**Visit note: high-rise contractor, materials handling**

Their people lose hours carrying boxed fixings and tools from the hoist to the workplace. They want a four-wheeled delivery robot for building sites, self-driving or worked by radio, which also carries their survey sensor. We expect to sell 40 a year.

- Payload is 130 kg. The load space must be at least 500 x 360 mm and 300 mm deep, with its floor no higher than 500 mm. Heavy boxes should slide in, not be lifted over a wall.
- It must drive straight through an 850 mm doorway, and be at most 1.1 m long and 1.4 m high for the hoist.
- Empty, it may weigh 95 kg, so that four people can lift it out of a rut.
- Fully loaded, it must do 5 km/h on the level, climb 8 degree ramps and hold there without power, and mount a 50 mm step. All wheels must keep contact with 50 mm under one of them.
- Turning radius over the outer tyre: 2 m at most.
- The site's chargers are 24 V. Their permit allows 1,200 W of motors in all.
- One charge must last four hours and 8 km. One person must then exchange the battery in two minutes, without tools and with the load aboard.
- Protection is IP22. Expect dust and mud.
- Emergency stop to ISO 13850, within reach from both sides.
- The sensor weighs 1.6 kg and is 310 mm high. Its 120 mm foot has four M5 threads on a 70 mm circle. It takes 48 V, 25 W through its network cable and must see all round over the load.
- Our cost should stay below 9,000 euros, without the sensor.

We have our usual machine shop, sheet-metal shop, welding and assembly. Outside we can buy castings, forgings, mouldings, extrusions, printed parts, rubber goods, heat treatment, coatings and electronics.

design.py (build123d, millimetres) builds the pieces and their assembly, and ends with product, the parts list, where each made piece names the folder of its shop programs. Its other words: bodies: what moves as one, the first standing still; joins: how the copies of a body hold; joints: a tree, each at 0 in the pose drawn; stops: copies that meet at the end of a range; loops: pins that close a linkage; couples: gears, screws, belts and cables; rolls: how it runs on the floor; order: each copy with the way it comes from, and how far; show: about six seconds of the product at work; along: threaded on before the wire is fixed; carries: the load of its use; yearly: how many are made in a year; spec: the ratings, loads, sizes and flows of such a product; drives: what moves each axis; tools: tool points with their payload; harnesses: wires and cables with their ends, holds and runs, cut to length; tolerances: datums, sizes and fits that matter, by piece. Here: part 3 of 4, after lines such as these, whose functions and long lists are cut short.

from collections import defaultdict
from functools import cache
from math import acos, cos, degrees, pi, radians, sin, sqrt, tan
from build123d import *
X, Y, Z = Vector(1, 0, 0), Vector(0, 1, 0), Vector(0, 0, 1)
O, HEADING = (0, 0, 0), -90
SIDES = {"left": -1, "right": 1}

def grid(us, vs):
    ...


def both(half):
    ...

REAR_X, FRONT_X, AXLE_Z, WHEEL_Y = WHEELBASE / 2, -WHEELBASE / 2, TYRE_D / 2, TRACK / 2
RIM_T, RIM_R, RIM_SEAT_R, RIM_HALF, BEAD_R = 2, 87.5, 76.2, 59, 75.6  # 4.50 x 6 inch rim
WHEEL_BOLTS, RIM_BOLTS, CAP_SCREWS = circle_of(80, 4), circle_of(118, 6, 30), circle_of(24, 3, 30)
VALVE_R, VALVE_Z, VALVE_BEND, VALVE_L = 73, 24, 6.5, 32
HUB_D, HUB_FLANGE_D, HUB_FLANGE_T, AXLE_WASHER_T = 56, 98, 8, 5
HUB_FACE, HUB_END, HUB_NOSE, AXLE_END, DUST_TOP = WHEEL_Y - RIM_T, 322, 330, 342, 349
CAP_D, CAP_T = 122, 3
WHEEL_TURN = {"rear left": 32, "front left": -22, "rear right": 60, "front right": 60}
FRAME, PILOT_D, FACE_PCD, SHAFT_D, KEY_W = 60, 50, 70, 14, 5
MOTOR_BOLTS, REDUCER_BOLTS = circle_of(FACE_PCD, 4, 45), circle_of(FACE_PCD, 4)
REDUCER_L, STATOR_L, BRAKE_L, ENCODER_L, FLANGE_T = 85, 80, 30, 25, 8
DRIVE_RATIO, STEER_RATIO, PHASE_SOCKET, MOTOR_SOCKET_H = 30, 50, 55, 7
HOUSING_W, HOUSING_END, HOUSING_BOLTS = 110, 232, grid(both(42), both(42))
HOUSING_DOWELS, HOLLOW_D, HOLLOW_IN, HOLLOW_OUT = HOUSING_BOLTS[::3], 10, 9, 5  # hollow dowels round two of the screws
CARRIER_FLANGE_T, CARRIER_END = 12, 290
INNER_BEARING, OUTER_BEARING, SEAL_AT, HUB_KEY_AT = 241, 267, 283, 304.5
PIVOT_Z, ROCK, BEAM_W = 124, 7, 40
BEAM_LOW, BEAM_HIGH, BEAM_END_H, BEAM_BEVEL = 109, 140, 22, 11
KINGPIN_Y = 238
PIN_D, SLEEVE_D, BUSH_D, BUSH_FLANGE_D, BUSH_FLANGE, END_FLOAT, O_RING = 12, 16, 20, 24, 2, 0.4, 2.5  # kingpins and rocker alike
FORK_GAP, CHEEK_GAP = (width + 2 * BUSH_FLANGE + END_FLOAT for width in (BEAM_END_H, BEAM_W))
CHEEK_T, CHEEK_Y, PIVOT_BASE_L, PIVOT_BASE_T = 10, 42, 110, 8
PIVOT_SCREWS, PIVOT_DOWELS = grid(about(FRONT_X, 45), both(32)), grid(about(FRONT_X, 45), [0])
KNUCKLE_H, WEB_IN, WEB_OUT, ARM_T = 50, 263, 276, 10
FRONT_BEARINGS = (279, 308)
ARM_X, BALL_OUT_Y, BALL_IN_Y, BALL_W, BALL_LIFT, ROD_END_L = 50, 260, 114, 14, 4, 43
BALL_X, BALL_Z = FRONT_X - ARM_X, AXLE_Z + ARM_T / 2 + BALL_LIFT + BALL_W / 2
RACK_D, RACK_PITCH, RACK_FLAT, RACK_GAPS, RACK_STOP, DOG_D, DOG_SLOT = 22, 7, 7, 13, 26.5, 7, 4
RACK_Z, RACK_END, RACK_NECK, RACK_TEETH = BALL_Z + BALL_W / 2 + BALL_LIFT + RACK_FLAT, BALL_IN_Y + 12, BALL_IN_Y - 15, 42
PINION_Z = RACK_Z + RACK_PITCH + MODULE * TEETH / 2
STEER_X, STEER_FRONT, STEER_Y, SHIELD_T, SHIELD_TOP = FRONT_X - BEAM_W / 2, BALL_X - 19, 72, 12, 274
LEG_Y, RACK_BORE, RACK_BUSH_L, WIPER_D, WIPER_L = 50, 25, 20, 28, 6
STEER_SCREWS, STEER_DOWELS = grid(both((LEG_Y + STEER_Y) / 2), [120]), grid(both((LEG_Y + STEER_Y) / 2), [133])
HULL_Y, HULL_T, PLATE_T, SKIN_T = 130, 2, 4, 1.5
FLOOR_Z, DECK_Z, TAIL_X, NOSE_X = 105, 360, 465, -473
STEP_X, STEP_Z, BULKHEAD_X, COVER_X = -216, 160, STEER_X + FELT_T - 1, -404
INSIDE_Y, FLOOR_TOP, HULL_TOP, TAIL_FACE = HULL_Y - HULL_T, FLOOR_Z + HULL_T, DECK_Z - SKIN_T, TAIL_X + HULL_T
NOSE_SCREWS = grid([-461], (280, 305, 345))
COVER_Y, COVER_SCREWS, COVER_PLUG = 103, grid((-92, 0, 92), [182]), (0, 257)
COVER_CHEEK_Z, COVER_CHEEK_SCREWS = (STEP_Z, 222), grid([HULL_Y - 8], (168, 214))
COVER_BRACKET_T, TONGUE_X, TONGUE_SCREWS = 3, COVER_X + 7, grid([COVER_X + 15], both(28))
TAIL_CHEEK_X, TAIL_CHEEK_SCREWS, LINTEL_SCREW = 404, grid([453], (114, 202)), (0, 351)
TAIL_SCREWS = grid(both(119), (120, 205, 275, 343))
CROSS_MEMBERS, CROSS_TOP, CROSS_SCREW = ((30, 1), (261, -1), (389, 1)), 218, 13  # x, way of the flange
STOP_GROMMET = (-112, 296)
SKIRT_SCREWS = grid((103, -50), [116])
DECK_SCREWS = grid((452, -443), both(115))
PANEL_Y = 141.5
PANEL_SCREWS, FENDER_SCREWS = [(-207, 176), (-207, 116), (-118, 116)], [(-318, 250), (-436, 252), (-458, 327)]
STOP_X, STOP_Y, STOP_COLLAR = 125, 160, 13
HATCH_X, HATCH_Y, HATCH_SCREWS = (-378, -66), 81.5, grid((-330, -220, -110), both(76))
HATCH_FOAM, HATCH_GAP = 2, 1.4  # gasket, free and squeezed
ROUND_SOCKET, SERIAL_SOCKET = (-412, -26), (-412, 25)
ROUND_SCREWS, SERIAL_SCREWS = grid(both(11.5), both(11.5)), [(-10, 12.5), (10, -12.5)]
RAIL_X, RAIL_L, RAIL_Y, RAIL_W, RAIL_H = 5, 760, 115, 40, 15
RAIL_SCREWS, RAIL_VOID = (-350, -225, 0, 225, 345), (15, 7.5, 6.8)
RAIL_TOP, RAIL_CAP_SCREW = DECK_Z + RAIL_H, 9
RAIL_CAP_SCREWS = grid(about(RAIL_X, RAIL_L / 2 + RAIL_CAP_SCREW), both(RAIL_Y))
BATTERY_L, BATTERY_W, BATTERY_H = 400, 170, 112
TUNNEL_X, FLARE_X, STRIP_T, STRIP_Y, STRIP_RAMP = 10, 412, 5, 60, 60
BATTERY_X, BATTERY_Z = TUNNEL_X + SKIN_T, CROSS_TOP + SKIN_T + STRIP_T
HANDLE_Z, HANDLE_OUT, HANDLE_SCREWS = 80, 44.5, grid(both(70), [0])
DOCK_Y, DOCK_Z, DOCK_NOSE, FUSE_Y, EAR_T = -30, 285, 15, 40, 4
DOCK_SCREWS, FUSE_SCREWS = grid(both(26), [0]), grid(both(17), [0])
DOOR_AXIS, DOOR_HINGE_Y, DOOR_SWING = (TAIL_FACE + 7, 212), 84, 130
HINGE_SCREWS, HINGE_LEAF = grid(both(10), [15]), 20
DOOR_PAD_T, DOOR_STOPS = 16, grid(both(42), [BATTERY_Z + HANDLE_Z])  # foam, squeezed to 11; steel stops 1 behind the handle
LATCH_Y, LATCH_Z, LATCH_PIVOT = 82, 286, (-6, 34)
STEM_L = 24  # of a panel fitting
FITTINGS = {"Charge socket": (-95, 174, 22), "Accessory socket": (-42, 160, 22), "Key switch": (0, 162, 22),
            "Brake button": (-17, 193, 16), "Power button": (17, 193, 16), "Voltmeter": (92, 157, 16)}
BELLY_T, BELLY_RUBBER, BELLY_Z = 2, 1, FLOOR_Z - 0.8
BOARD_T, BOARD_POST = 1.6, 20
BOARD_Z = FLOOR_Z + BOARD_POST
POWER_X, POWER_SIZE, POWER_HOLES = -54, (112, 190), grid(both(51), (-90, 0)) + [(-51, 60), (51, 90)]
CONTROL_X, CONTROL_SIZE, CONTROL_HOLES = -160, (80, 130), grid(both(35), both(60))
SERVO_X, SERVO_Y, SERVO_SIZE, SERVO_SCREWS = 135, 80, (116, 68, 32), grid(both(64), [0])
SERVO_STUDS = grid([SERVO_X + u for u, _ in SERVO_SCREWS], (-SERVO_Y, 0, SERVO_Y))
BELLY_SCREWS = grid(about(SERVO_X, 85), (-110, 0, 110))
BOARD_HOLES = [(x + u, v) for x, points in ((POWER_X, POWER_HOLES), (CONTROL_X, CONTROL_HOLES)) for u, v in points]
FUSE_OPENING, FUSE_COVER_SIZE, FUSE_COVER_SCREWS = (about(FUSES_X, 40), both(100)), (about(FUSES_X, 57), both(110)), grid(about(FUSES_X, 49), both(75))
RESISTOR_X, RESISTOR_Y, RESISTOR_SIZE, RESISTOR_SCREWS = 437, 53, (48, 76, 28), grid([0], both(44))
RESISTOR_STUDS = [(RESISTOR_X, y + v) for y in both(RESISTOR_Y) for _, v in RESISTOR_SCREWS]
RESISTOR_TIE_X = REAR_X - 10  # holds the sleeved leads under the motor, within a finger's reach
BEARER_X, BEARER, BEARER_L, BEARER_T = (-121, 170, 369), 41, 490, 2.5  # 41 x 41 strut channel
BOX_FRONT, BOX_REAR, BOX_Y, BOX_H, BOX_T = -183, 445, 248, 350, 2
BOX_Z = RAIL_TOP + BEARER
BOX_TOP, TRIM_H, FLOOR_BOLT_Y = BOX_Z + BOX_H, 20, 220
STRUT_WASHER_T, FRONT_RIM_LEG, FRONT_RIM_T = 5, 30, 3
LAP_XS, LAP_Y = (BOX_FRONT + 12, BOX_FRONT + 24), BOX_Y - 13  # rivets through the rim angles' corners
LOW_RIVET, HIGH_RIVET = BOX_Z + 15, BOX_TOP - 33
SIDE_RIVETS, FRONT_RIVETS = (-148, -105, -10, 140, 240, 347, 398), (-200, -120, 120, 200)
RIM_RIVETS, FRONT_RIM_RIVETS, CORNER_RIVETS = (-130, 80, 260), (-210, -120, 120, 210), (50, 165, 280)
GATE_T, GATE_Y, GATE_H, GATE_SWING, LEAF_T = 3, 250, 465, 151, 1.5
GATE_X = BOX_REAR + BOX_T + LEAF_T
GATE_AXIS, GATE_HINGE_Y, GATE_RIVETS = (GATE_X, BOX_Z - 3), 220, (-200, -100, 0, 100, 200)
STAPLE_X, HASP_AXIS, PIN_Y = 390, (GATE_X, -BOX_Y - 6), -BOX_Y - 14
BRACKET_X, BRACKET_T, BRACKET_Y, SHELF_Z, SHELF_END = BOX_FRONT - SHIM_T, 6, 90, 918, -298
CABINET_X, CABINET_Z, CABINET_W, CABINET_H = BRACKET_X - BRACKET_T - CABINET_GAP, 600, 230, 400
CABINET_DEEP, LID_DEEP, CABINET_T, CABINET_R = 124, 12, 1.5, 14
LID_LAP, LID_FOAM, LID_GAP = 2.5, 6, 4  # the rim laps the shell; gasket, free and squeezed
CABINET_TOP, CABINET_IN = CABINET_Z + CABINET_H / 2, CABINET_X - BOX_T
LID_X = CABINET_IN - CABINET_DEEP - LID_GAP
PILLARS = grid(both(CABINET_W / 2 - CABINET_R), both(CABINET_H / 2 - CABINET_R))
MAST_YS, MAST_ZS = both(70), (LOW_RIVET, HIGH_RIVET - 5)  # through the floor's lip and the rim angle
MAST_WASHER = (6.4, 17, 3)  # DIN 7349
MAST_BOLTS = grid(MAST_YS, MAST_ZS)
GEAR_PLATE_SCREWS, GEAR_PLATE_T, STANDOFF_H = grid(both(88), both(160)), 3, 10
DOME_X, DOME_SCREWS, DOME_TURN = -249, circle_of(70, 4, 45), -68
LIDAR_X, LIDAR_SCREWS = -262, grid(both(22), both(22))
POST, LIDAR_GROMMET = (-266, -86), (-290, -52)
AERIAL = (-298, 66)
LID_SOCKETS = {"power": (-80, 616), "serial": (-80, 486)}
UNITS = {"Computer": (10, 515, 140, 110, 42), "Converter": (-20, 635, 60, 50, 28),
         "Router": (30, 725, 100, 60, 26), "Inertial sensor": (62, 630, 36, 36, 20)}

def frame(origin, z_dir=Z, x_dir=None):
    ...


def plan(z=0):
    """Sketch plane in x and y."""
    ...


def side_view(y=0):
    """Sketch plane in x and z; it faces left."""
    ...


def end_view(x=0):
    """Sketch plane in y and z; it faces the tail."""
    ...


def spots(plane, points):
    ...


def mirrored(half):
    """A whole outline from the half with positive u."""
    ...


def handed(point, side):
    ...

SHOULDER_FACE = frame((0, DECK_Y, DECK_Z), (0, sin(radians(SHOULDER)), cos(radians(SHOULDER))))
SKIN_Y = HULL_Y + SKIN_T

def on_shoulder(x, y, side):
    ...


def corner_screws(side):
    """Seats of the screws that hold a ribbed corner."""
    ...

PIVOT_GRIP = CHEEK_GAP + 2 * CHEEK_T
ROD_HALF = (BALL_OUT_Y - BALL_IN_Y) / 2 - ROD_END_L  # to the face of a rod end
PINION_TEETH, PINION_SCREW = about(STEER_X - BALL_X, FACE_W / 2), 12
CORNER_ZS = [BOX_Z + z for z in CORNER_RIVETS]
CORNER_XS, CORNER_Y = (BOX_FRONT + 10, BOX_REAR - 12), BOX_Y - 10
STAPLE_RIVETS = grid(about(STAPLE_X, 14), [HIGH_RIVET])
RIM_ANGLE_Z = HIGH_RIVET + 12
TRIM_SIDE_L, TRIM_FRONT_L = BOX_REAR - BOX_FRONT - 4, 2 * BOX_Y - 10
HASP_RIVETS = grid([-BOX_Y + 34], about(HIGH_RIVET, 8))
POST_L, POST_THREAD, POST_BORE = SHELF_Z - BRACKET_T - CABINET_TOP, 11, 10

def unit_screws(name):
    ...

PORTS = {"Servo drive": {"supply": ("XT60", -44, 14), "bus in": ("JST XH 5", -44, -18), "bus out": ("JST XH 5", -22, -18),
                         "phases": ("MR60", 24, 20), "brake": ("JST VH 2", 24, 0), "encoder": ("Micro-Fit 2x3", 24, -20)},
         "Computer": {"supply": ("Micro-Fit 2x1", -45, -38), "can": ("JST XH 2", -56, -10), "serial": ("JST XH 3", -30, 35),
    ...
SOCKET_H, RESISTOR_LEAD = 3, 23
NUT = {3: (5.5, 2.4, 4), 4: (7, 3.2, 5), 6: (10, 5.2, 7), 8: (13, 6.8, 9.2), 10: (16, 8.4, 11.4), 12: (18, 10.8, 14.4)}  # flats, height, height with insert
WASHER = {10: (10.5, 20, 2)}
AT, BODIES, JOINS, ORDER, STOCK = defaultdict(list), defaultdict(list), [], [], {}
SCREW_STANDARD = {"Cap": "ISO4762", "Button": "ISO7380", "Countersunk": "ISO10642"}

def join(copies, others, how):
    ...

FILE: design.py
class Bench:
    """A sub-assembly: it records the place, the body and the way in of each copy that is fitted to it."""

    def __init__(self, name, body="hull", steps=None):
        self.name, self.body, self.steps = name, body, [] if steps is None else steps

    def place(self, name, planes, body=None):
        names = []
        for plane in planes if isinstance(planes, list) else [planes]:
            AT[name].append(Rot(0, 0, HEADING) * plane.location)
            names.append(f"{name}-{len(AT[name])}")
        BODIES[body or self.body] += names
        return names

    def step(self, names, *moves, **more):
        """moves lead from the place outward."""
        way = {"path": moves} if len(moves) > 1 else {"from": moves[0].normalized(), "travel": round(moves[0].length)} if moves else {}
        self.steps.append({"put": names, **way, **more})
        return names

    def fit(self, name, planes, *moves, body=None, **more):
        return self.step(self.place(name, planes, body), *moves, **more)

    def take(self, bench, *moves):
        ORDER.append({"group": bench.name, "steps": bench.steps})
        self.step(["@" + bench.name], *moves)

    def stock(self, name, standard, points, out, travel, body=None, onward=()):
        STOCK[name] = {"bought": standard}
        return self.fit(name, [frame(p, out) for p in points], out * travel, *onward, body=body)

    def screws(self, kind, d, length, points, out, body=None, clear=6):
        name = f"{kind} screw M{d}x{length}"
        copies = self.stock(name, f"{SCREW_STANDARD[kind]} M{d}x{length}", points, out, length + clear, body)
        STOCK[name]["finish"] = "zinc steel" if kind == "Button" else "blackened steel"
        return copies

    def lock_nuts(self, d, points, out, body=None, washer=False, onward=()):
        if washer:
            self.stock(f"Washer M{d}", f"ISO7089 M{d}", points, out, 26, body)
            points = [Vector(p) + out * WASHER[d][2] for p in points]
        return self.stock(f"Lock nut M{d}", f"ISO10511 M{d}", points, out, max(2 * d, 12), body, onward)

    def axle_nut(self, point, out, body=None):
        self.fit("Axle washer", frame(point, out), out * 26, body=body)
        self.lock_nuts(12, [Vector(point) + out * AXLE_WASHER_T], out, body)

    def rivets(self, grip, points, out, body=None):
        return self.stock(f"Rivet 4x{grip}", f"RIVET 4x{grip}", points, out, 14, body)

    def clinch_nuts(self, d, points, out, sheet):
        join(self.stock(f"Clinch nut M{d}", f"CLINCH M{d}", points, out, 10), sheet, "press")

    def with_nuts(self, name, d, points, out, *moves, at=Plane.XY):
        """Fits a sheet piece after its clinch nuts have been pressed in."""
        press = Bench(f"{name.lower()} {len(AT[name]) + 1}", self.body)
        sheet = press.fit(name, at)
        press.clinch_nuts(d, points, out, sheet)
        self.take(press, *moves)
        return sheet

    def pressed_in(self, kind, d, length, points, out, sheet):
        """Self-clinching standoffs or studs, flush with the sheet's far face."""
        name = f"{kind} M{d}x{length}"
        STOCK[name] = {"bought": f"{kind.upper()} M{d}x{length}"}
        join(self.fit(name, [frame(p, out) for p in points], -out * (length + 6)), sheet, "press")

    def bearing(self, size, plane, way, seat, inner_body, outer_body):
        names = [f"Bearing {size} {ring} ring" for ring in ("inner", "outer")]
        STOCK.update({name: {"bought": f"BEARING {size}"} for name in names})
        inner, outer = self.place(names[0], plane, inner_body), self.place(names[1], plane, outer_body)
        self.step(inner + outer, way * 45)
        join(outer, seat, "press")


def axle(x, side, angle=0):
    """The frame of a wheel's axis, z outward."""
    return frame((x, 0, AXLE_Z), Y * side, (cos(radians(angle)), 0, sin(radians(angle))))


def reducer(bench, kind, face, output_body, rotor_body):
    """Its output face on the given plane; returns its input's copy."""
    parts = {part: bench.place(f"{kind} reducer {part}", face, body) for part, body in (("case", None), ("input", rotor_body), ("output", output_body))}
    bench.step(sum(parts.values(), []), -face.z_dir * 50)
    return parts["input"]


def gear_motor(bench, kind, face, reducer_input, rotor_body, *onward):
    """Screws the reducer to its seat, and the servo motor to the reducer."""
    back, flange = -face.z_dir, face.offset(-REDUCER_L)
    bench.screws("Cap", 5, {"Drive": 20, "Steering": 16}[kind], spots(face.offset(-FLANGE_T), REDUCER_BOLTS), back, clear=REDUCER_L)
    stator, rotor = bench.place(f"{kind} motor stator", flange), bench.place(f"{kind} motor rotor", flange, rotor_body)
    brake = bench.place("Drive motor brake", flange.offset(-STATOR_L)) if kind == "Drive" else []
    encoder = bench.place(f"{kind} motor encoder", flange.offset(-STATOR_L - BRAKE_L * len(brake)))
    bench.step(stator + rotor + brake + encoder, back * 45, *onward)
    bench.screws("Cap", 5, 16, spots(flange.offset(-FLANGE_T), MOTOR_BOLTS), back, clear=STATOR_L + ENCODER_L)
    join(rotor, reducer_input, "press")


HERE = Plane.XY
line = Bench("robot", steps=ORDER)

# ---- hull: MIG welded in a jig, coated, and its seams sealed
floor = line.fit("Hull floor", HERE)
line.pressed_in("Standoff", 3, BOARD_POST, spots(plan(FLOOR_Z), BOARD_HOLES), Z, floor)
line.pressed_in("Stud", 4, 12, spots(plan(FLOOR_Z), RESISTOR_STUDS), Z, floor)
line.clinch_nuts(4, spots(plan(FLOOR_TOP), BELLY_SCREWS + FUSE_COVER_SCREWS), Z, floor)
walls, doublers = {}, []

for name, side in SIDES.items():
    bench = Bench(f"{name} hull side")
    walls[side] = bench.fit(f"Hull side {name}", HERE)
    at, inward = axle(REAR_X, side).offset(INSIDE_Y - PLATE_T), -Y * side
    doubler = bench.fit("Axle doubler", at, inward * 40)
    join(doubler, walls[side], "weld")
    doublers += doubler
    join(bench.fit("Weld nut", [frame(p, inward) for p in spots(at, HOUSING_BOLTS)], inward * 20), doubler, "weld")
    bench.clinch_nuts(4, spots(side_view(side * INSIDE_Y), SKIRT_SCREWS + PANEL_SCREWS + TAIL_CHEEK_SCREWS), inward, walls[side])
    bench.clinch_nuts(4, [(x, y, HULL_TOP - HULL_T) for x, y in DECK_SCREWS + RAIL_CAP_SCREWS if y * side > 0], -Z, walls[side])
    bench.clinch_nuts(4, [(TAIL_X - HULL_T, y, z) for y, z in TAIL_SCREWS if y * side > 0], -X, walls[side])
    bench.clinch_nuts(5, [(RAIL_X + x, side * RAIL_Y, HULL_TOP - HULL_T) for x in RAIL_SCREWS], -Z, walls[side])
    bench.pressed_in("Standoff", 4, 12, spots(side_view(side * INSIDE_Y), FENDER_SCREWS), Y * side, walls[side])
    line.take(bench, Y * side * 60)
    join(walls[side], floor, "weld")
both_walls = walls[-1] + walls[1]
for x, way in CROSS_MEMBERS:
    nuts = [(x + way * CROSS_SCREW, y, CROSS_TOP - HULL_T) for y in both(STRIP_Y)]
    member = line.with_nuts("Cross member", 4, nuts, -Z, Z * 120, -X * 900, at=frame((x, 0, 0), Z, X * way))
    join(member, both_walls + floor + doublers * (x > SERVO_X), "weld")
bulkhead = line.fit("Steering bulkhead", HERE, -Z * 260)
join(bulkhead, both_walls, "weld")
bench = Bench("axle plate")
axle_plate = bench.fit("Axle plate", HERE)
join(bench.fit("Weld nut", [frame(p) for p in spots(plan(STEP_Z + PLATE_T), PIVOT_SCREWS)], Z * 20), axle_plate, "weld")
line.take(bench, -X * 4, -Z * 90)
join(axle_plate, both_walls + floor + bulkhead, "weld")
join(line.fit("Bulkhead felt", frame((BULKHEAD_X, 0, 0)), -X * 150), bulkhead, "glue")
join(line.fit("Rocker pad", [frame((FRONT_X, 0, 0), Z, X * side) for side in both(1)], -Z * 60), axle_plate, "glue")
TIES = {}
for name, side in SIDES.items():
    at = frame((RESISTOR_TIE_X, side * (SERVO_Y + RESISTOR_Y) / 2, FLOOR_TOP))
    mount = line.fit("Tie mount", at, Z * 280)
    join(mount, floor, "glue")
    TIES[f"{name} floor"] = (mount[0], at)
for side in both(1):
    join(line.fit("Hull grommet", frame(spots(side_view(side * HULL_Y), [STOP_GROMMET])[0], Y * side), Y * side * 30), walls[side], "snap")

# ---- rear drives: each comes out sideways as one, after its wheel and four screws
for name, side in SIDES.items():
    wheel, at, out = f"rear {name} wheel", axle(REAR_X, side), Y * side
    bench = Bench(f"{name} drive")
    housing = bench.fit("Bearing housing", at)
    bench.bearing(6005, at.offset(INNER_BEARING), -out, housing, wheel, "hull")
    bench.fit("Rear shaft", at, -out * 120, body=wheel)
    bench.fit("Rear spacer", at.offset(INNER_BEARING + 12), out * 100, body=wheel)
    bench.bearing(6205, at.offset(OUTER_BEARING), out * 2, housing, wheel, "hull")
    join(bench.fit("Lip seal", at.offset(SEAL_AT), out * 70), housing, "press")
    bench.fit("Hub key", at.offset(HUB_KEY_AT), X * 70, body=wheel)
    bench.fit("Rear hub", at, out * 70, body=wheel)
    bench.axle_nut(at.offset(HUB_END).origin, out, wheel)
    face, rotor = at.offset(HOUSING_END), f"rear {name} rotor"
    gear_motor(bench, "Drive", face, reducer(bench, "Drive", face, wheel, rotor), rotor)
    tube = Bench(f"{name} axle housing")
    profile = tube.fit("Axle housing", at)
    for seat, way in ((at.offset(HULL_Y), -out), (face, out)):
        dowels = tube.fit("Hollow dowel", [frame(p - way * HOLLOW_IN, way) for p in spots(seat, HOUSING_DOWELS)], way * 20)
        join(dowels, profile + housing * (seat is face), "press")
    bench.take(tube, -out * 240)
    line.take(bench, out * 150)
    line.screws("Cap", 8, 130, spots(at.offset(HOUSING_END + CARRIER_FLANGE_T), HOUSING_BOLTS), out)

# ---- front axle
bench = Bench("front axle", "beam")
beam = bench.fit("Front beam", frame((FRONT_X, 0, 0)))
for way in both(1):
    for name, seats, out in (("Pivot bush", [Vector(FRONT_X + way * BEAM_W / 2, 0, PIVOT_Z)], X * way),
                             ("Kingpin bush", [Vector(FRONT_X, y, AXLE_Z + way * BEAM_END_H / 2) for y in both(KINGPIN_Y)], Z * way)):
        join(bench.fit(name, [frame(p, -out) for p in seats], out * 60), beam, "press")
        bench.fit("Dust ring", [frame(p + out * (BUSH_FLANGE + END_FLOAT / 2) / 2, out) for p in seats], out * 60)
bench.fit("Pivot sleeve", frame((FRONT_X - CHEEK_GAP / 2, 0, PIVOT_Z), X), X * 60, body="hull")
for name, side in SIDES.items():
    wheel, at, out = f"front {name} wheel", axle(FRONT_X, side), Y * side
    corner = Bench(f"{name} knuckle", f"{name} knuckle")
    knuckle = corner.fit("Knuckle", frame((FRONT_X, side * KINGPIN_Y, AXLE_Z), Z * side))
    join(corner.fit("Stub axle", at, -out * 130), knuckle, "press")
    corner.fit("Hub ring", at.offset(WEB_OUT), out * 80)
    hub_bench = Bench(f"{name} hub", wheel)
    hub = hub_bench.fit("Front hub", at)
    hub_bench.bearing(6204, at.offset(FRONT_BEARINGS[0]), -out, hub, corner.body, wheel)
    hub_bench.fit("Front spacer", at.offset(FRONT_BEARINGS[0] + 14), out * 45, body=corner.body)
    hub_bench.bearing(6204, at.offset(FRONT_BEARINGS[1]), out, hub, corner.body, wheel)
    corner.take(hub_bench, out * 80)
    corner.axle_nut(at.offset(HUB_END).origin, out)
    bench.fit("Kingpin sleeve", frame((FRONT_X, side * KINGPIN_Y, AXLE_Z - FORK_GAP / 2)), Z * 60, body=corner.body)
    bench.take(corner, out * 60)
    bench.fit("Kingpin", frame((FRONT_X, side * KINGPIN_Y, AXLE_Z + KNUCKLE_H / 2), -Z), Z * 100, body=corner.body)
    bench.lock_nuts(10, [(FRONT_X, side * KINGPIN_Y, AXLE_Z - KNUCKLE_H / 2)], -Z, corner.body, washer=True)
bracket = Bench("pivot bracket")  # the one that was reamed with this hull
cheeks = bracket.fit("Pivot bracket", HERE)
join(bracket.fit("Dowel 8x12", [frame(p) for p in spots(plan(STEP_Z - PIVOT_BASE_T), PIVOT_DOWELS)], Z * 20), cheeks, "press")
bench.take(bracket, Z * 90)
bench.fit("Pivot pin", frame((FRONT_X - PIVOT_GRIP / 2, 0, PIVOT_Z), X), -X * 120, body="hull")
bench.lock_nuts(10, [(FRONT_X + PIVOT_GRIP / 2, 0, PIVOT_Z)], X, "hull", washer=True)
line.take(bench, -Z * 120)
line.screws("Cap", 8, 20, spots(plan(STEP_Z - PIVOT_BASE_T), PIVOT_SCREWS), -Z)

# ---- drives, braking resistors and boards
SERVO_AT = {name: frame((SERVO_X, y, BELLY_Z)) for name, y in (("left", -SERVO_Y), ("steering", 0), ("right", SERVO_Y))}
bench = Bench("belly plate")
belly = bench.fit("Belly plate", plan(BELLY_Z))
bench.pressed_in("Stud", 4, 12, spots(plan(BELLY_Z - BELLY_T), SERVO_STUDS), Z, belly)
join(bench.fit("Belly gasket", plan(FLOOR_Z), Z * 20), belly, "glue")
bench.fit("Servo drive", list(SERVO_AT.values()), Z * 20)
bench.lock_nuts(4, spots(plan(BELLY_Z + 2), SERVO_STUDS), Z)
line.take(bench, -Z * 60)
line.screws("Button", 4, 8, spots(plan(BELLY_Z - BELLY_T), BELLY_SCREWS), -Z)
RESISTOR_AT = {name: frame((RESISTOR_X, side * RESISTOR_Y, FLOOR_TOP)) for name, side in SIDES.items()}
line.fit("Brake resistor", list(RESISTOR_AT.values()), Z * 280)
line.lock_nuts(4, spots(plan(FLOOR_TOP + 2), RESISTOR_STUDS), Z)
line.fit("Power board", frame((POWER_X, 0, BOARD_Z)), Z * 270)
line.fit("Control board", frame((CONTROL_X, 0, BOARD_Z)), Z * 270)
line.screws("Button", 3, 8, spots(plan(BOARD_Z + BOARD_T), BOARD_HOLES), Z)
join(line.fit("Fuse gasket", plan(FLOOR_Z), -Z * 30), floor, "glue")
line.fit("Fuse cover", plan(BELLY_Z), -Z * 30)
line.screws("Button", 4, 8, spots(plan(BELLY_Z - BELLY_T), FUSE_COVER_SCREWS), -Z)

# ---- steering gear, on the beam
rocking = Bench("robot", "beam", ORDER)
STEER_FACE, RACK_AT = frame((STEER_X, 0, PINION_Z), -X, -Y - Z), frame((BALL_X, 0, RACK_Z), Y, -X)
bench = Bench("steering gear", "beam")
housing = bench.fit("Steering housing", HERE)
for side in both(1):
    seat = frame(RACK_AT.origin, Y * side).offset(STEER_Y - WIPER_L)
    join(bench.fit("Rack bush", seat.offset(-RACK_BUSH_L), Y * side * 40) + bench.fit("Rack wiper", seat, Y * side * 20), housing, "press")
bench.fit("Rack", RACK_AT, Y * 220, body="rack")
bench.fit("Rack stop screw", frame((BALL_X, 0, RACK_Z - RACK_D / 2 + DOG_SLOT - 0.5), -Z), -Z * 90)
for name, side in SIDES.items():
    rod, middle = Bench(f"{name} tie rod", f"{name} tie rod"), Vector(BALL_X, side * (BALL_IN_Y + BALL_OUT_Y) / 2, BALL_Z)
    rod.fit("Tie rod", frame(middle, Y))
    for way, ball_body in ((-Y * side, "rack"), (Y * side, f"{name} knuckle")):
        rod.stock("Jam nut M10", "ISO4035 M10", [middle + way * (ROD_HALF - 5)], way, 30)
        eye = frame(middle + way * (ROD_HALF + ROD_END_L), Z, -way)
        rod.step(rod.place("Rod end", eye) + rod.place("Rod end ball", eye, ball_body), way * 30)
    bench.fit("Ball spacer", frame((BALL_X, side * BALL_IN_Y, BALL_Z + BALL_W / 2)), -Z * 30, body="rack")
    bench.take(rod, -Z * 40)
    bench.screws("Cap", 10, 35, [(BALL_X, side * BALL_IN_Y, BALL_Z - BALL_W / 2)], -Z, "rack")
line.take(bench, -X * 160)
join(rocking.fit("Dowel 6x24", [frame(p, X) for p in spots(end_view(STEER_X - SHIELD_T), STEER_DOWELS)], -X * 60), beam, "press")
rocking.screws("Cap", 10, 30, spots(end_view(STEER_X - SHIELD_T), STEER_SCREWS), -X)
for name, side in SIDES.items():
    x, y, body = BALL_X, side * BALL_OUT_Y, f"{name} knuckle"
    line.fit("Ball spacer", frame((x, y, AXLE_Z + ARM_T / 2)), -X * 120, body=body)
    line.screws("Cap", 10, 40, [(x, y, BALL_Z + BALL_W / 2)], Z, body)
    line.lock_nuts(10, [(x, y, AXLE_Z - ARM_T / 2)], -Z, body)
bench = Bench("steering reducer", "beam")
steering_input = reducer(bench, "Steering", STEER_FACE, "pinion", "steering rotor")
bench.fit("Pinion", STEER_FACE, -X * 50, body="pinion")
way = -STEER_FACE.x_dir
bench.fit("Pinion set screw", frame(STEER_FACE.offset(PINION_SCREW).origin + way * SHAFT_D / 2, way), way * 40, body="pinion")
line.take(bench, X * 55, Z * 180)
gear_motor(rocking, "Steering", STEER_FACE, steering_input, "steering rotor", Z * 180)
line.with_nuts("Cover bracket", 5, spots(end_view(COVER_X + COVER_BRACKET_T), COVER_SCREWS), X, -X * 100)
line.screws("Button", 5, 8, spots(plan(STEP_Z - COVER_BRACKET_T), TONGUE_SCREWS), -Z)
bench, face = Bench("steering cover"), end_view(COVER_X - HULL_T)
bench.clinch_nuts(4, spots(end_view(COVER_X), mirrored(COVER_CHEEK_SCREWS)), X, bench.fit("Steering cover", HERE))
bench.fit("Cover cheek", [frame(face.offset(-SKIN_T / 2).origin, Z, X * side) for side in both(1)], -X * 20)
bench.screws("Button", 4, 8, spots(face.offset(-SKIN_T), mirrored(COVER_CHEEK_SCREWS)), -X)
bench.fit("Cover plug", frame((COVER_X - HULL_T, *COVER_PLUG), -X), -X * 20)
bench.fit("Panel nut M16", frame((COVER_X, *COVER_PLUG), X), X * 20)
line.take(bench, -X * 90)
line.screws("Button", 5, 8, spots(face, COVER_SCREWS), -X)
bench = Bench("nose plate")
nose = bench.fit("Nose plate", HERE)
for side in both(1):
    bench.clinch_nuts(4, spots(side_view(side * (INSIDE_Y - HULL_T)), NOSE_SCREWS), -Y * side, nose)
line.take(bench, -X * 60)
for side in both(1):
    line.screws("Button", 4, 8, spots(side_view(side * HULL_Y), NOSE_SCREWS), Y * side)
RECEIVER_AT = frame((-380, -INSIDE_Y, 308), Y)
join(line.fit("Receiver", RECEIVER_AT, Y * 50, Z * 90), walls[-1], "glue")

# ---- tail panel
FITTING_AT = {name: frame((TAIL_FACE, y, z), X) for name, (y, z, _) in FITTINGS.items()}
bench = Bench("tail panel")
hinge_screws = lambda x, way: [(x, y + u, DOOR_AXIS[1] + way * v) for y in both(DOOR_HINGE_Y) for u, v in HINGE_SCREWS]
bench.clinch_nuts(4, hinge_screws(TAIL_X, -1) + [(TAIL_X, *LINTEL_SCREW)], -X, bench.fit("Tail panel", HERE))
for name, at in FITTING_AT.items():
    bench.fit(name, at, X * 40)
    bench.fit(f"Panel nut M{FITTINGS[name][2]}", frame(at.offset(-HULL_T).origin, -X), -X * 40)
join(bench.fit("Charge cap", FITTING_AT["Charge socket"], X * 40), ["Charge socket-1"], "press")
join(bench.fit("Socket cap", frame(FITTING_AT["Accessory socket"].origin, X, (0, 1, -1.5)), X * 40), ["Accessory socket-1"], "press")
line.take(bench, X * 60)
line.screws("Button", 4, 8, spots(end_view(TAIL_FACE), TAIL_SCREWS + [LINTEL_SCREW]), X)
for side in both(1):
    line.fit("Tail cheek", frame((0, side * (HULL_Y + SKIN_T / 2), 0)), Y * side * 40, X * 90)
    line.screws("Button", 4, 8, spots(side_view(side * SKIN_Y), TAIL_CHEEK_SCREWS), Y * side)

# ---- cable tie mounts on the hull sides: x, z, side, and the way they face
TIE_SPOTS = {"tail": (350, 250, -1, 1), "axle": (235, 250, -1, 1), "middle": (125, 250, -1, 1), "bay": (10, 250, -1, 1),
             "receiver": (-290, 305, -1, 1), "battery": (-105, 195, 1, -1),
             "deck": (-290, 332, -1, 1), "deck low": (-180, 270, -1, 1), "phases": (-110, 270, 1, -1), "phases rear": (20, 270, 1, -1),
             "encoder": (-70, 235, 1, -1), "encoder rear": (10, 235, 1, -1)}


def tie_mount(name, x, z, side, way):
    at = frame((x, side * (HULL_Y if way == side else INSIDE_Y), z), Y * way)
    mount = line.fit("Tie mount", at, *([Y * way * 120] if way == side else [Y * way * 40, Z * 180]))
    join(mount, walls[side], "glue")
    TIES[name] = (mount[0], at)


for name, spot in TIE_SPOTS.items():
    tie_mount(name, *spot)

# ---- battery tunnel, battery and door
DOCK_AT, FUSE_AT = frame((TUNNEL_X, DOCK_Y, DOCK_Z), -X), frame((TUNNEL_X, FUSE_Y, DOCK_Z), -X)
bench = Bench("tunnel")
ears = lambda depth: spots(DOCK_AT.offset(depth), DOCK_SCREWS) + spots(FUSE_AT.offset(depth), FUSE_SCREWS)
bench.pressed_in("Stud", 3, 12, ears(-SKIN_T), -X, bench.fit("Battery tunnel", HERE))
bench.fit("Battery socket", DOCK_AT, -X * 30)
bench.fit("Fuse holder", FUSE_AT, -X * 30)
bench.lock_nuts(3, ears(EAR_T), -X)
line.take(bench, Z * 20, -X * 5, Z * 140)
for side in both(1):
    line.fit("Slide strip", frame((0, side * STRIP_Y, BATTERY_Z - STRIP_T)), Vector(4, -20 * side, 20), Z * 140)
tunnel_screws = line.screws("Countersunk", 4, 12, spots(plan(BATTERY_Z - 0.52), grid([x + way * CROSS_SCREW for x, way in CROSS_MEMBERS], both(STRIP_Y))), Z)
bench = Bench("battery", "battery")
bench.fit("Battery", frame((BATTERY_X, 0, BATTERY_Z)))
handle = frame((BATTERY_X + BATTERY_L, 0, BATTERY_Z + HANDLE_Z), X)
bench.fit("Battery handle", handle, X * 30)
bench.screws("Button", 5, 10, spots(handle.offset(3), HANDLE_SCREWS), X)
line.take(bench, X * 500)
bench = Bench("door", "door")
door = bench.fit("Battery door", HERE)
bench.clinch_nuts(4, hinge_screws(TAIL_FACE, 1), -X, door)
bench.pressed_in("Standoff", 4, 12, spots(end_view(TAIL_FACE + HULL_T), DOOR_STOPS), -X, door)
join(bench.fit("Door pad", frame((TAIL_FACE, 0, BATTERY_Z + HANDLE_Z), -X), -X * 30), door, "glue")
for name, side in SIDES.items():
    latch, hinge = frame((TAIL_FACE + HULL_T, side * LATCH_Y, LATCH_Z)), frame((DOOR_AXIS[0], side * DOOR_HINGE_Y, DOOR_AXIS[1]))
    case = bench.place("Latch body", latch)
    bench.step(case + bench.place("Latch lever", latch, f"{name} latch"), (-Z * 18).rotate(Axis.Y, -12), X * 40,
               turn={"at": latch.origin + Z * 51, "axis": -Y, "angle": 12})  # hooked in pawl first
    join(case, door, "snap")
    bench.step(bench.place("Door hinge leaf", hinge) + bench.place("Door hinge fixed", hinge, "hull"), X * 30)
bench.screws("Button", 4, 10, hinge_screws(DOOR_AXIS[0] - 1, 1), X)
line.take(bench, -Z * 4.3, X * 60)
line.screws("Button", 4, 12, hinge_screws(DOOR_AXIS[0] - 1, -1), X)

# ---- deck, side panels and rails
STOP_AT = {side: on_shoulder(STOP_X, STOP_Y, side) for side in both(1)}
ROUND_AT, SERIAL_AT = frame((*ROUND_SOCKET, DECK_Z)), frame((*SERIAL_SOCKET, DECK_Z))
bench = Bench("deck")
deck = bench.fit("Deck", HERE)
bench.clinch_nuts(4, spots(plan(HULL_TOP), HATCH_SCREWS), -Z, deck)
for name, side in SIDES.items():
    at = STOP_AT[side]
    out = at.z_dir
    bench.fit("Stop guard", at, out * 40)
    bench.step(bench.place("Stop switch", at.offset(3)) + bench.place("Stop mushroom", at.offset(3), f"{name} stop button"), out * 70)
    bench.fit("Panel nut M16", frame(at.offset(-SKIN_T).origin, -out), -out * 30)
    bench.fit(f"Ribbed corner {name}", HERE, -Y * side * 70, X * 80)
    for seat in corner_screws(side):
        bench.stock("Tapping screw", "TAPPING 2.9x9.5", [seat.origin], seat.z_dir, 20)
    plate = frame(handed(SHOULDER_FACE.origin, side), out * side).offset(0 if side > 0 else -0.5)
    join(bench.fit("Name plate", plate, out * 40), deck, "glue")
for name, at, screws in (("Round socket", ROUND_AT, ROUND_SCREWS), ("Serial socket", SERIAL_AT, SERIAL_SCREWS)):
    bench.clinch_nuts(3, spots(at.offset(-SKIN_T), screws), -Z, deck)
    bench.fit(name, at, Z * 40)
    bench.screws("Button", 3, 8, spots(at.offset(3), screws), Z)
line.take(bench, Z * 280)
deck_screws = line.screws("Button", 4, 8, spots(plan(DECK_Z), DECK_SCREWS), Z)
for name, side in SIDES.items():
    tie_mount(f"{name} stop", 40, STOP_GROMMET[1], side, side)
    line.fit(f"Side panel {name}", HERE, Y * side * 80)
    line.screws("Button", 4, 8, spots(side_view(side * SKIN_Y), SKIRT_SCREWS + PANEL_SCREWS) + spots(side_view(side * PANEL_Y), FENDER_SCREWS), Y * side)
join(line.fit("Hatch gasket", plan(DECK_Z), Z * 40), deck, "glue")
line.fit("Hatch", plan(DECK_Z + HATCH_GAP), Z * 40)
line.screws("Button", 4, 8, spots(plan(DECK_Z + HATCH_GAP + SKIN_T), HATCH_SCREWS), Z)
for y in both(RAIL_Y):
    line.fit("Rail", frame((RAIL_X, y, DECK_Z)), Z * 40)
    line.screws("Button", 5, 10, [(RAIL_X + x, y, DECK_Z + 4) for x in RAIL_SCREWS], Z)
    line.fit("Slot nut", [frame((x, y, DECK_Z + 12)) for x in BEARER_X], X * 640)
    for way in both(1):
        line.fit("Rail cap", frame((RAIL_X + way * RAIL_L / 2, y, DECK_Z), Z, X * way), X * way * 12, Z * 30)
line.screws("Button", 4, 10, spots(plan(DECK_Z + 3), RAIL_CAP_SCREWS), Z)

# ---- wheels
for name, angle in WHEEL_TURN.items():
    x, side = REAR_X if name.startswith("rear") else FRONT_X, SIDES[name.split()[1]]
    wheel, at, out = f"{name} wheel", axle(x, side).offset(WHEEL_Y), Y * side
    bench = Bench(wheel, wheel)
    outer = bench.fit("Rim half", at)
    foot = frame(at.offset(VALVE_Z).origin + X * VALVE_R, -X, out)
    valve = bench.fit("Valve", foot, X * 50, turn={"at": foot.from_local_coords((VALVE_BEND, 0, 1)), "axis": foot.y_dir, "angle": -90})
    join(valve, outer, "press")
    tyre = bench.fit("Tyre", frame(at.origin, Y), -out * 150)
    join(tyre, outer + bench.fit("Rim half", frame(at.origin, -out), -out * 90), "press")  # tight beads, and 2 bar of air
    bench.screws("Cap", 6, 12, spots(at.offset(-RIM_T), RIM_BOLTS), -out)
    bench.lock_nuts(6, spots(at.offset(RIM_T), RIM_BOLTS), out)
    cap = axle(x, side, angle)
    join(line.fit("Dust cap", cap, out * 80, body=wheel), [n for n in BODIES[wheel] if " hub-" in n], "press")
    line.take(bench, out * 130)
    line.screws("Cap", 8, 12, spots(at.offset(RIM_T), WHEEL_BOLTS), out, wheel)
    line.fit("Hub cap", cap.offset(DUST_TOP), out * 50, body=wheel)
    line.screws("Button", 3, 8, spots(cap.offset(DUST_TOP + CAP_T), CAP_SCREWS), out, wheel)

# ---- bearers and cargo box
line.fit("Bearer", [frame((x, 0, RAIL_TOP)) for x in BEARER_X], Z * 40)
line.screws("Cap", 6, 10, spots(plan(RAIL_TOP + BEARER_T), grid(BEARER_X, both(RAIL_Y))), Z)
for side in both(1):
    line.fit("Strut nut", [frame((x, side * FLOOR_BOLT_Y, BOX_Z - 7)) for x in BEARER_X], Y * side * 160)
bench = Bench("box")
bench.fit("Box floor", HERE)
box_front = bench.fit("Box front", HERE, -X * 40)
bench.fit("Rim angle front", frame((BOX_FRONT + BOX_T, 0, RIM_ANGLE_Z - BOX_T), Y), Z * 60)
bench.rivets(4, spots(end_view(BOX_FRONT), grid(FRONT_RIVETS, [LOW_RIVET])), -X)
bench.rivets(BOX_T + FRONT_RIM_T, spots(end_view(BOX_FRONT), grid(FRONT_RIM_RIVETS, [HIGH_RIVET])), -X)
for name, side in SIDES.items():
    out, skin, heel = Y * side, side_view(side * BOX_Y), side * (BOX_Y + BOX_T)
    wall = bench.fit("Box side", frame((0, side * (BOX_Y - BOX_T / 2) + BOX_T / 2, 0)), out * 40)
    bench.fit(f"Rim angle {name}", frame((0, side * (BOX_Y - BOX_T), RIM_ANGLE_Z), X * side, -out), Z * 60)
    low, high = (BOX_Z, BOX_TOP - TRIM_H)[::side]
    bench.fit("Front corner", frame((BOX_FRONT - BOX_T, heel, high), -Z * side), (out - X) * 30)
    bench.fit("Rear corner", frame((BOX_REAR + BOX_T, heel, low), Z * side, -X), (out + X) * 30)
    plain = grid(SIDE_RIVETS, [LOW_RIVET]) + grid(RIM_RIVETS, [HIGH_RIVET])
    bench.rivets(4, spots(skin, plain) + spots(side_view(heel), grid(CORNER_XS, CORNER_ZS)), out)
    join(bench.fit("Side trim", frame((BOX_REAR - TRIM_SIDE_L / 2, side * (BOX_Y - BOX_T / 2), BOX_TOP)), Z * 40), wall, "glue")
bench.rivets(BOX_T + FRONT_RIM_T, spots(plan(RIM_ANGLE_Z), grid(LAP_XS, both(LAP_Y))), Z)
bench.rivets(4, spots(end_view(BOX_FRONT - BOX_T), grid(both(CORNER_Y), CORNER_ZS)), -X)
join(bench.fit("Front trim", frame((BOX_FRONT + BOX_T / 2, 0, BOX_TOP), Z, Y), Z * 40), box_front, "glue")
for side in both(1):
    bench.fit("Staple", frame((STAPLE_X, side * BOX_Y, HIGH_RIVET), -Z * side), Y * side * 30)
    bench.rivets(5.5, spots(side_view(side * (BOX_Y + LEAF_T)), STAPLE_RIVETS), Y * side)
gate = Bench("tailgate", "tailgate")
gate.fit("Tailgate", HERE)
hinge = frame((GATE_AXIS[0], 0, GATE_AXIS[1]))
HASP_AT = {side: frame(handed((*HASP_AXIS, HIGH_RIVET), -side), -Z * side) for side in both(1)}
gate.step(gate.place("Gate hinge leaf", hinge) + gate.place("Gate hinge fixed", hinge, "hull"), -X * 50)
gate.rivets(4.5, spots(end_view(GATE_X + GATE_T), grid(GATE_RIVETS, [GATE_AXIS[1] + 20])), X)
bench.take(gate, X * 60)
bench.rivets(3.5, spots(plan(BOX_Z + BOX_T), grid([GATE_AXIS[0] - 20], GATE_RIVETS)), Z)
for name, side in SIDES.items():
    bench.step(bench.place("Hasp leaf", HASP_AT[side], "tailgate") + bench.place("Hasp strap", HASP_AT[side], f"{name} hasp"), Y * side * 70)
    bench.rivets(4.5, [handed(p, -side) for p in spots(end_view(GATE_X + GATE_T), HASP_RIVETS)], X, "tailgate")
    pin, pin_at = Bench(f"{name} pin", f"{name} pin"), handed((STAPLE_X, PIN_Y, HIGH_RIVET + 1.5), -side)
    pin.fit("Eye bolt", frame(pin_at))
    pin.stock("Lock nut M6", "ISO10511 M6", [pin_at + Z * NUT[6][2]], -Z, 55)
    bench.take(pin, Z * 200)
line.take(bench, Z * 60)
for side in both(1):
    line.fit("Strut washer", [frame((x, side * FLOOR_BOLT_Y, BOX_Z + BOX_T)) for x in BEARER_X], (Z - Y * side) * 30, Z * 460)
line.screws("Button", 6, 20, spots(plan(BOX_Z + BOX_T + STRUT_WASHER_T), grid(BEARER_X, both(FLOOR_BOLT_Y))), Z)

# ---- cabinet and sensors
GEAR_X = CABINET_X - STANDOFF_H
UNIT_AT = {name: frame((GEAR_X - GEAR_PLATE_T, y, z), -X, Y) for name, (y, z, *_) in UNITS.items()}
LID_SOCKET_AT = {name: frame((LID_X - BOX_T, y, z), -X) for name, (y, z) in LID_SOCKETS.items()}
in_cabinet = lambda x: frame((x, 0, CABINET_Z))
cabinet_spots = lambda x, points: [(x, y, CABINET_Z + z) for y, z in points]
bench = Bench("mast")
back = bench.fit("Cabinet back", in_cabinet(CABINET_X))
shell = bench.fit("Cabinet shell", in_cabinet(CABINET_IN), -X * 30)
join(shell, back, "weld")  # TIG, ground smooth
bench.pressed_in("Standoff", 4, STANDOFF_H, cabinet_spots(CABINET_X, GEAR_PLATE_SCREWS), -X, back)
bench.fit("Cabinet spacer", [frame(p, X) for p in spots(end_view(CABINET_X), MAST_BOLTS)], X * 20)
bench.screws("Button", 6, 10, spots(end_view(CABINET_IN), MAST_BOLTS), -X)
join(bench.fit("Roof grommet", frame((*LIDAR_GROMMET, CABINET_TOP)), Z * 30), shell, "snap")
LIDAR_AT = frame((LIDAR_X, 0, CABINET_TOP))
bench.fit("Lidar", LIDAR_AT, Z * 30)
bench.screws("Button", 3, 8, spots(LIDAR_AT.offset(-CABINET_T), LIDAR_SCREWS), -Z)
post = bench.fit("Shelf post", frame((*POST, CABINET_TOP)), Z * 70)  # bedded in sealant, as the lidar is
AERIAL_AT, POST_TOP = frame((*AERIAL, CABINET_TOP)), CABINET_TOP + POST_L + POST_THREAD
bench.fit("Aerial", AERIAL_AT, Z * 30)
bench.fit("Panel nut M16", [frame((*p, CABINET_TOP - CABINET_T), -Z) for p in (POST, AERIAL)], -Z * 20)
bench.fit("Lid pillar", [frame(p, -X) for p in cabinet_spots(CABINET_IN, PILLARS)], -X * 140)
bench.screws("Button", 4, 12, cabinet_spots(CABINET_X, PILLARS), X)
top = Bench("sensor bracket")
top.fit("Sensor bracket", HERE)
DOME_AT = frame((DOME_X, 0, SHELF_Z))
top.step([top.place(name, DOME_AT)[0] for name in ("Dome sensor", "Dome light ring", "Dome window")], Z * 30)
top.screws("Button", 5, 12, spots(DOME_AT.offset(-BRACKET_T), DOME_SCREWS), -Z)
bench.take(top, Z * 20, X * 140)
bench.fit("Panel nut M16", frame((*POST, SHELF_Z)), Z * 20)
join(bench.fit("Cable bung", frame((*POST, POST_TOP)), Z * 20), post, "press")
line.fit("Bracket shim", [frame((BRACKET_X, 0, z)) for z in MAST_ZS], -X * 40)
line.take(bench, -X * 320)
seats = [Vector(BOX_FRONT + BOX_T + t, y, z) for z, t in zip(MAST_ZS, (BOX_T, FRONT_RIM_T)) for y in MAST_YS]
line.fit("Mast washer", [frame(p, X) for p in seats], X * 60, Z * 500)
line.screws("Button", 6, 25, [p + X * MAST_WASHER[2] for p in seats], X, clear=30)
bench = Bench("mounting plate")
unit_ears = [p for name in UNITS for p in unit_screws(name)]
bench.clinch_nuts(4, spots(end_view(GEAR_X), unit_ears), X, bench.fit("Mounting plate", frame((GEAR_X, 0, 0))))
for name, at in UNIT_AT.items():
    bench.fit(name, at, -X * 60)
bench.screws("Button", 4, 8, spots(end_view(GEAR_X - GEAR_PLATE_T - 2), unit_ears), -X)
line.take(bench, -X * 300)
plate_screws = line.screws("Button", 4, 8, cabinet_spots(GEAR_X - GEAR_PLATE_T, GEAR_PLATE_SCREWS), -X)
bench = Bench("lid")
lid = bench.fit("Lid", in_cabinet(LID_X))
join(bench.fit("Lid rim", in_cabinet(LID_X + LID_DEEP), X * 30), lid, "weld")  # TIG, ground smooth
join(bench.fit("Lid gasket", in_cabinet(LID_X + LID_FOAM), X * 30), lid, "glue")
for name, at in LID_SOCKET_AT.items():
    bench.fit(f"Lid {name} socket", at, -X * 30)
bench.fit("Panel nut M16", [frame(at.offset(-BOX_T).origin, X) for at in LID_SOCKET_AT.values()], X * 30)
line.take(bench, -X * 190)
line.screws("Button", 4, 12, cabinet_spots(LID_X - BOX_T, PILLARS), -X)
line.fit("Round plug", ROUND_AT, Z * 30)
join(line.fit("Serial plug", SERIAL_AT, Z * 30), ["Serial socket-1"], "press")

for name, at in LID_SOCKET_AT.items():
    line.fit(f"Lid {name} plug", at, -X * 30)
for name, x in (("Front carton", -22), ("Rear carton", 278)):
    join(line.fit(name, frame((x, 0, BOX_Z + BOX_T)), Z * 850), ["Box floor-1"], "rests")


# ================================================================ wiring
# Rails: BAT+, 24 V 64 A from the pack through the 70 A fuse. LEFT+, RIGHT+ (18 A each) and STEERING+ (13 A) through F1 to F3 (30 A)
#   and relays K1 to K3 (40 A); each drive limits what it draws to 30 A. +24V, 13 A through F4 and the key's relay K4, to the tail
#   socket (10 A), and on through F7 as MAST+, 3 A, to the deck socket. KEY, 24 V 1.6 A through F6 and the key switch, to the control
#   board (5 V 1 A, 3.3 V 0.3 A), the drives' logic and the stop chain. CHARGE+, 9 A through F5. +12V, 6 A from the mast's converter.
# Each motor, brake and encoder hangs on its own servo drive by the harnesses "phases", "brake" and "encoder"; the drives take
#   their orders over the "bus" harnesses. The receiver reaches J5 of the control board, the tail fittings J2.
# The two stop buttons (J3, J4) lie in series between KEY and STOP_OK, 1 A. STOP_OK alone feeds the brake coils, the drives'
#   safe-torque-off inputs and the coils of K1 to K3: either button drops the brakes and the torque, and the relays open without load.
# STOP_OK also precharges each drive through 220 ohm. The controller closes the relays 1.5 s later, unless OUT_SENSE shows a welded one.
# What a full pack or an open relay can't take back goes, from 30 V, through each wheel drive's chopper into its "resistor", 230 W each.
# Lidar and inertial sensor take 5 V from the computer, the dome 48 V over the router's Ethernet.
AMPS = {"left": 18, "right": 18, "steering": 13, "mast": 3, "tail": 10, "key": 1.6}
LINK_NETS = ["KEY_IN", "COIL_LOW", "STOP_OK", "OUT_SENSE", "KEY", "GND", "GND"]
PANEL_NETS = ["KEY_IN", "KEY", "BRAKE_BTN", "GND", "POWER_BTN", "GND", "KEY", "GND", "CAN_H", "CAN_L"]
STOP_NETS = {"left": ["KEY", "STOP_MID"], "right": ["STOP_MID", "STOP_OK"]}
RADIO_NETS, BUS_NETS = ["SBUS", "+5V", "GND"], ["BUS_H", "BUS_L", "GND", "STOP_OK", "KEY"]
SOCKET_NETS, SERIAL_NETS = ["MAST+", "GND", "CAN_H", "CAN_L"], ["RS232_TX", "RS232_RX", "GND"]
DECK_NETS = SOCKET_NETS[2:] + SERIAL_NETS
HARNESSES = []


def harness(name, after, ends, *runs, holds=None, **conductors):
    HARNESSES.append({"name": name, "after": after, "ends": ends, "holds": holds or {}, "runs": runs, **conductors})


def header(board, ref, **more):
    return {"board": f"{board} board-1", "ref": ref, **more}


def end(copy, by, plane, point, out=Z, row=X, **more):
    way = lambda v: plane.from_local_coords(v) - plane.origin
    return {"on": copy, "by": by, "at": plane.from_local_coords(point), "out": way(out), "row": way(row), **more}


def port(unit, name, number=1, plane=None, **more):
    by, u, v = PORTS[unit][name]
    return end(f"{unit}-{number}", by, plane or UNIT_AT[unit], (u, v, UNITS.get(unit, SERVO_SIZE)[-1] + SOCKET_H), **more)


def drive_port(drive, name, **more):
    return port("Servo drive", name, list(SERVO_AT).index(drive) + 1, SERVO_AT[drive], **more)


def ties(d, along, *names):
    return {name: {"tie": TIES[name][0], "at": TIES[name][1].offset(5.2 + d / 2).origin, "along": along} for name in names}


def fork(at, along):
    return {"at": at, "along": Vector(along).normalized()}


def covered(cover, *via):
    return {"via": via, "cover": cover}


def colour(net, k):
    return "black" if net == "GND" else "red" if "+" in net else ("yellow", "blue", "green", "white", "grey", "brown")[k % 6]


def wires(nets, size, amps, a="a", b="b"):
    """Pin for pin."""
    return [[net, f"{a}.{k + 1}", f"{b}.{k + 1}", f"{size} {colour(net, k)}", amps] for k, net in enumerate(nets)]


def cable(kind, d, nets=(), amps=0.1, pins=None):
    cores = [[net, str(pins[k] if pins else k + 1), str(k + 1), colour(net, k), amps if k < 2 else 0.1] for k, net in enumerate(nets)]
    return [{"kind": kind, "d": d, "from": "a", "to": "b", **({"cores": cores} if cores else {"amps": amps})}]


# ---- drives, motors and boards
hull_open = TIES["encoder rear"][0]
WHEEL_ENCODER_NETS = ["+5V_ENC", "GND", "A", "B", "INDEX", "ANGLE_PWM"]  # the angle is for commutation
STEER_ENCODER_NETS = ["+5V_ENC", "GND", "CLOCK", "CLOCK_N", "DATA", "DATA_N"]  # SSI
ROUTES = {
    "left": {"supply": [160, (30, -42, 187)], "phases": [160, (185, -68, 194), (240, -90, 170)],
             "brake": [145, (180, -76, 164), (240, -54, 158)], "encoder": [175, (185, -88, 181), (235, -38, 175)]},
    "right": {"supply": [155, (30, 79, 187)], "phases": [145, (185, 98, 188), (240, 92, 169)],
              "brake": [150, (180, 76, 172), (240, 54, 166)], "encoder": [155, (187, 54, 182), (240, 29, 170)]},
    "steering": {"supply": [155, (30, 22, 187)],
                 "phases": [255, (152, 45, 200), (115, 106, 212), (70, 118, 260), "phases rear", 132, "phases", 165, (-160, 110, 288), (-195, 72, 294)],
                 "encoder": [265, (138, 8, 194), (105, 70, 204), (68, 114, 228), "encoder rear", 82, "encoder", 175, (-112, 114, 248), (-150, 84, 280)]}}
for k, (name, route) in enumerate(ROUTES.items(), 1):
    steers = name == "steering"
    flange = (STEER_FACE if steers else axle(REAR_X, SIDES[name]).offset(HOUSING_END)).offset(-REDUCER_L)
    depths = {"stator": PHASE_SOCKET, "brake": STATOR_L + BRAKE_L / 2, "encoder": STATOR_L + BRAKE_L * (not steers) + ENCODER_L / 2}

    def motor_ends(part, lead):
        copy = f"Steering motor {part}-1" if steers else f"Drive motor {part}-{k}"
        return {"a": drive_port(name, lead, keyed="labelled with its drive's name"),
                "b": end(copy, PORTS["Servo drive"][lead][0], flange, (-FRAME / 2 - MOTOR_SOCKET_H, 0, -depths[part]), -X, Y)}

    alike = dict(keyed="the three outlets are fused and switched alike")
    outlet = header("Power", f"J{list(SERVO_AT).index(name) + 2}", **alike)
    harness(f"{name} supply", hull_open, {"a": outlet, "b": drive_port(name, "supply", **alike)}, covered("sleeve", "a", *route["supply"], "b"),
            wires=wires(["GND", f"{name.upper()}+"], "AWG12 silicone", AMPS[name]))
    harness(f"{name} phases", hull_open, motor_ends("stator", "phases"), covered("braid", "a", *route["phases"], "b"),
            holds=steers and ties(9, -X, "phases rear", "phases"), wires=wires("UVW", "AWG14 silicone", AMPS[name]))
    harness(f"{name} encoder", hull_open, motor_ends("encoder", "encoder"), ["a", *route["encoder"], "b"],
            holds=steers and ties(5, -X, "encoder rear", "encoder"),
            cables=cable("6x0.14 screened cable", 5, STEER_ENCODER_NETS if steers else WHEEL_ENCODER_NETS))
    if not steers:
        harness(f"{name} brake", hull_open, motor_ends("brake", "brake"), covered("twisted", "a", *route["brake"], "b"),
                wires=wires(["STOP_OK", "BRAKE_LOW"], "AWG20", 0.4))
        harness(f"{name} resistor", hull_open,
                {"a": end(drive_port(name, "supply")["on"], "XT30", SERVO_AT[name], (SERVO_SIZE[0] / 2 + 0.5, 0, RESISTOR_LEAD + 3), X, Y),
                 "b": end(f"Brake resistor-{k}", "lead", RESISTOR_AT[name], (-RESISTOR_SIZE[0] / 2, 0, RESISTOR_LEAD), -X, Y)},
                covered("sleeve", "a", 118, handed((254, 78, 146), SIDES[name]), f"{name} floor", 109, handed((380, 58, 148), SIDES[name]), "b"),
                holds=ties(5.2, X, f"{name} floor"), wires=wires(["CHOPPER+", "CHOPPER_LOW"], "AWG18 silicone", 8))
bus = dict(wires=[[*wire[:4], amps] for wire, amps in zip(wires(BUS_NETS, "AWG24", 0), (0.1, 0.1, 1.2, 0.9, 0.3))])
either = dict(keyed="the two bus sockets are wired in parallel")
harness("first bus", hull_open, {"a": header("Control", "J7"), "b": drive_port("right", "bus in", **either)},
        covered("twisted", "a", 265, (-105, 44, 164), (30, 46, 164), (78, 60, 168), "b"), **bus)
for name, a, b in (("second", "right", "steering"), ("third", "steering", "left")):
    harness(f"{name} bus", hull_open, {"a": drive_port(a, "bus out", **either), "b": drive_port(b, "bus in", **either)},
            covered("twisted", "a", 115, (112, SERVO_AT[b].origin.Y + 16, 168), "b"), **bus)
harness("board link", hull_open, {"a": header("Power", "J8"), "b": header("Control", "J1")}, ["a", 70, (-121, -41, 160), "b"],
        wires=wires(LINK_NETS, "AWG22", AMPS["key"]))
harness("receiver", hull_open, {"a": end("Receiver-1", "Dupont 3", RECEIVER_AT, (23, 0, 8), X, Y), "b": header("Control", "J5")},
        covered("twisted", "a", 55, "receiver", 235, (-238, -100, 262), (-198, -54, 186), "b"), holds=ties(3, X, "receiver"), wires=wires(RADIO_NETS, "AWG24", 0.1))

# ---- tail fittings
fitting = lambda name: end(f"{name}-1", "solder", FITTING_AT[name], (0, 0, -STEM_L), -Z, Y, pitch=4)
PAIRS = {"key": "Key switch", "brake": "Brake button", "power": "Power button", "meter": "Voltmeter"}
harness("tail loom", hull_open,
        {**{key: fitting(name) for key, name in PAIRS.items()}, "charge": fitting("Charge socket"), "socket": fitting("Accessory socket"),
         "panel": header("Control", "J2"), "outlet": header("Power", "J5"),
         "inlet": header("Power", "J7", keyed="labelled, and too short for the drives' outlets")},
        ["meter", 120, (418, 70, 168), "y1"], ["power", 50, "y1"], covered("tape", "y1", 34, "y2"), ["key", 65, "y2"], ["brake", 50, "y2"],
        covered("tape", "y2", 31, "y3"), ["socket", 50, "y3"], covered("tape", "y3", 58, "y4"), ["charge", 56, "y4"],
        covered("braid", "y4", 100, (404, -116, 246), "tail", 117, "axle", 112, "middle", 117, "bay", 66, "y5"),
        ["y5", 70, "inlet"], ["y5", 80, "outlet"], covered("twisted", "y5", 165, (-70, -85, 183), (-135, -62, 168), "panel"),
        holds={"y1": fork((412, -8, 177), -Y), "y2": fork((412, -42, 177), -Y), "y3": fork((412, -72, 177), -Y), "y4": fork((420, -112, 214), Z),
               "y5": fork((-32, -100, 214), (-0.2, 0.4, -1)), **ties(9.5, -X, "tail", "axle", "middle", "bay")},
        wires=[*wires(["GND", "CHARGE+"], "AWG16 silicone", 9, "inlet", "charge"),
               ["+24V", "outlet.2", "socket.1", "AWG16 silicone red", AMPS["tail"]], ["GND", "outlet.1", "socket.2", "AWG16 silicone black", AMPS["tail"]],
               *[[net, f"panel.{k + 1}", pin, f"AWG24 {colour(net, k)}", AMPS["key"] if k < 2 else 0.1]
                 for k, (net, pin) in enumerate(zip(PANEL_NETS, [f"{key}.{pin}" for key in PAIRS for pin in (1, 2)] + ["socket.3", "socket.4"]))]])

# ---- battery
pole = lambda side: end("Battery socket-1", "lead", DOCK_AT, (8 * side, 0, 18))
fuse_end = lambda side: end("Fuse holder-1", "ferrule", FUSE_AT, (0, 30 * side, 10), Y * side)
total = sum(AMPS.values())
harness("battery to fuse", tunnel_screws[0], {"a": pole(1), "b": fuse_end(-1)}, ["a", 140, (-34, -10, 304), (-18, 26, 343), "b"],
        wires=wires(["PACK+"], "AWG8 silicone", total))
harness("battery feed", tunnel_screws[0], {"minus": pole(-1), "plus": fuse_end(1), **{key: header("Power", ref, by="ring M5", out=-X, row=Z) for key, ref in (("feed", "J1"), ("return", "J9"))}},
        ["minus", 168, (-42, -28, 274), (-42, 30, 232), "y"], ["plus", 85, (-14, 48, 222), "y"], covered("sleeve", "y", 75, "battery"),
        ["battery", 130, (-150, 104, 168), "feed"], ["battery", 140, (-150, 86, 170), "return"],
        holds={"y": fork((-48, 78, 208), (-0.6, 0.8, -0.2)), **ties(13, -X, "battery")},
        wires=[["GND", "minus.1", "return.1", "AWG8 silicone black", total], ["BAT+", "plus.1", "feed.1", "AWG8 silicone red", total]])

# ---- deck: stop buttons and sockets
for k, (name, side) in enumerate(SIDES.items(), 1):
    x, z = STOP_GROMMET
    way = [handed(p, side) for p in ((x + 20, HULL_Y + 12, z), (x, HULL_Y, z), (x - 8, 105, z - 12), (-168, 66, 183))]
    harness(f"{name} stop", TIES[f"{name} stop"][0],
            {"a": end(f"Stop switch-{k}", "lead", STOP_AT[side], (0, 0, 3 - STEM_L), -Z), "b": header("Control", f"J{k + 2}", keyed="the two are in series, so either fits", fitted_in_place=True)},
            covered("twisted", "a", 100, handed((108, 137, 302), side), f"{name} stop", 357, *way, "b"), holds=ties(3, -X, f"{name} stop"),
            wires=wires(STOP_NETS[name], "AWG24", 1))
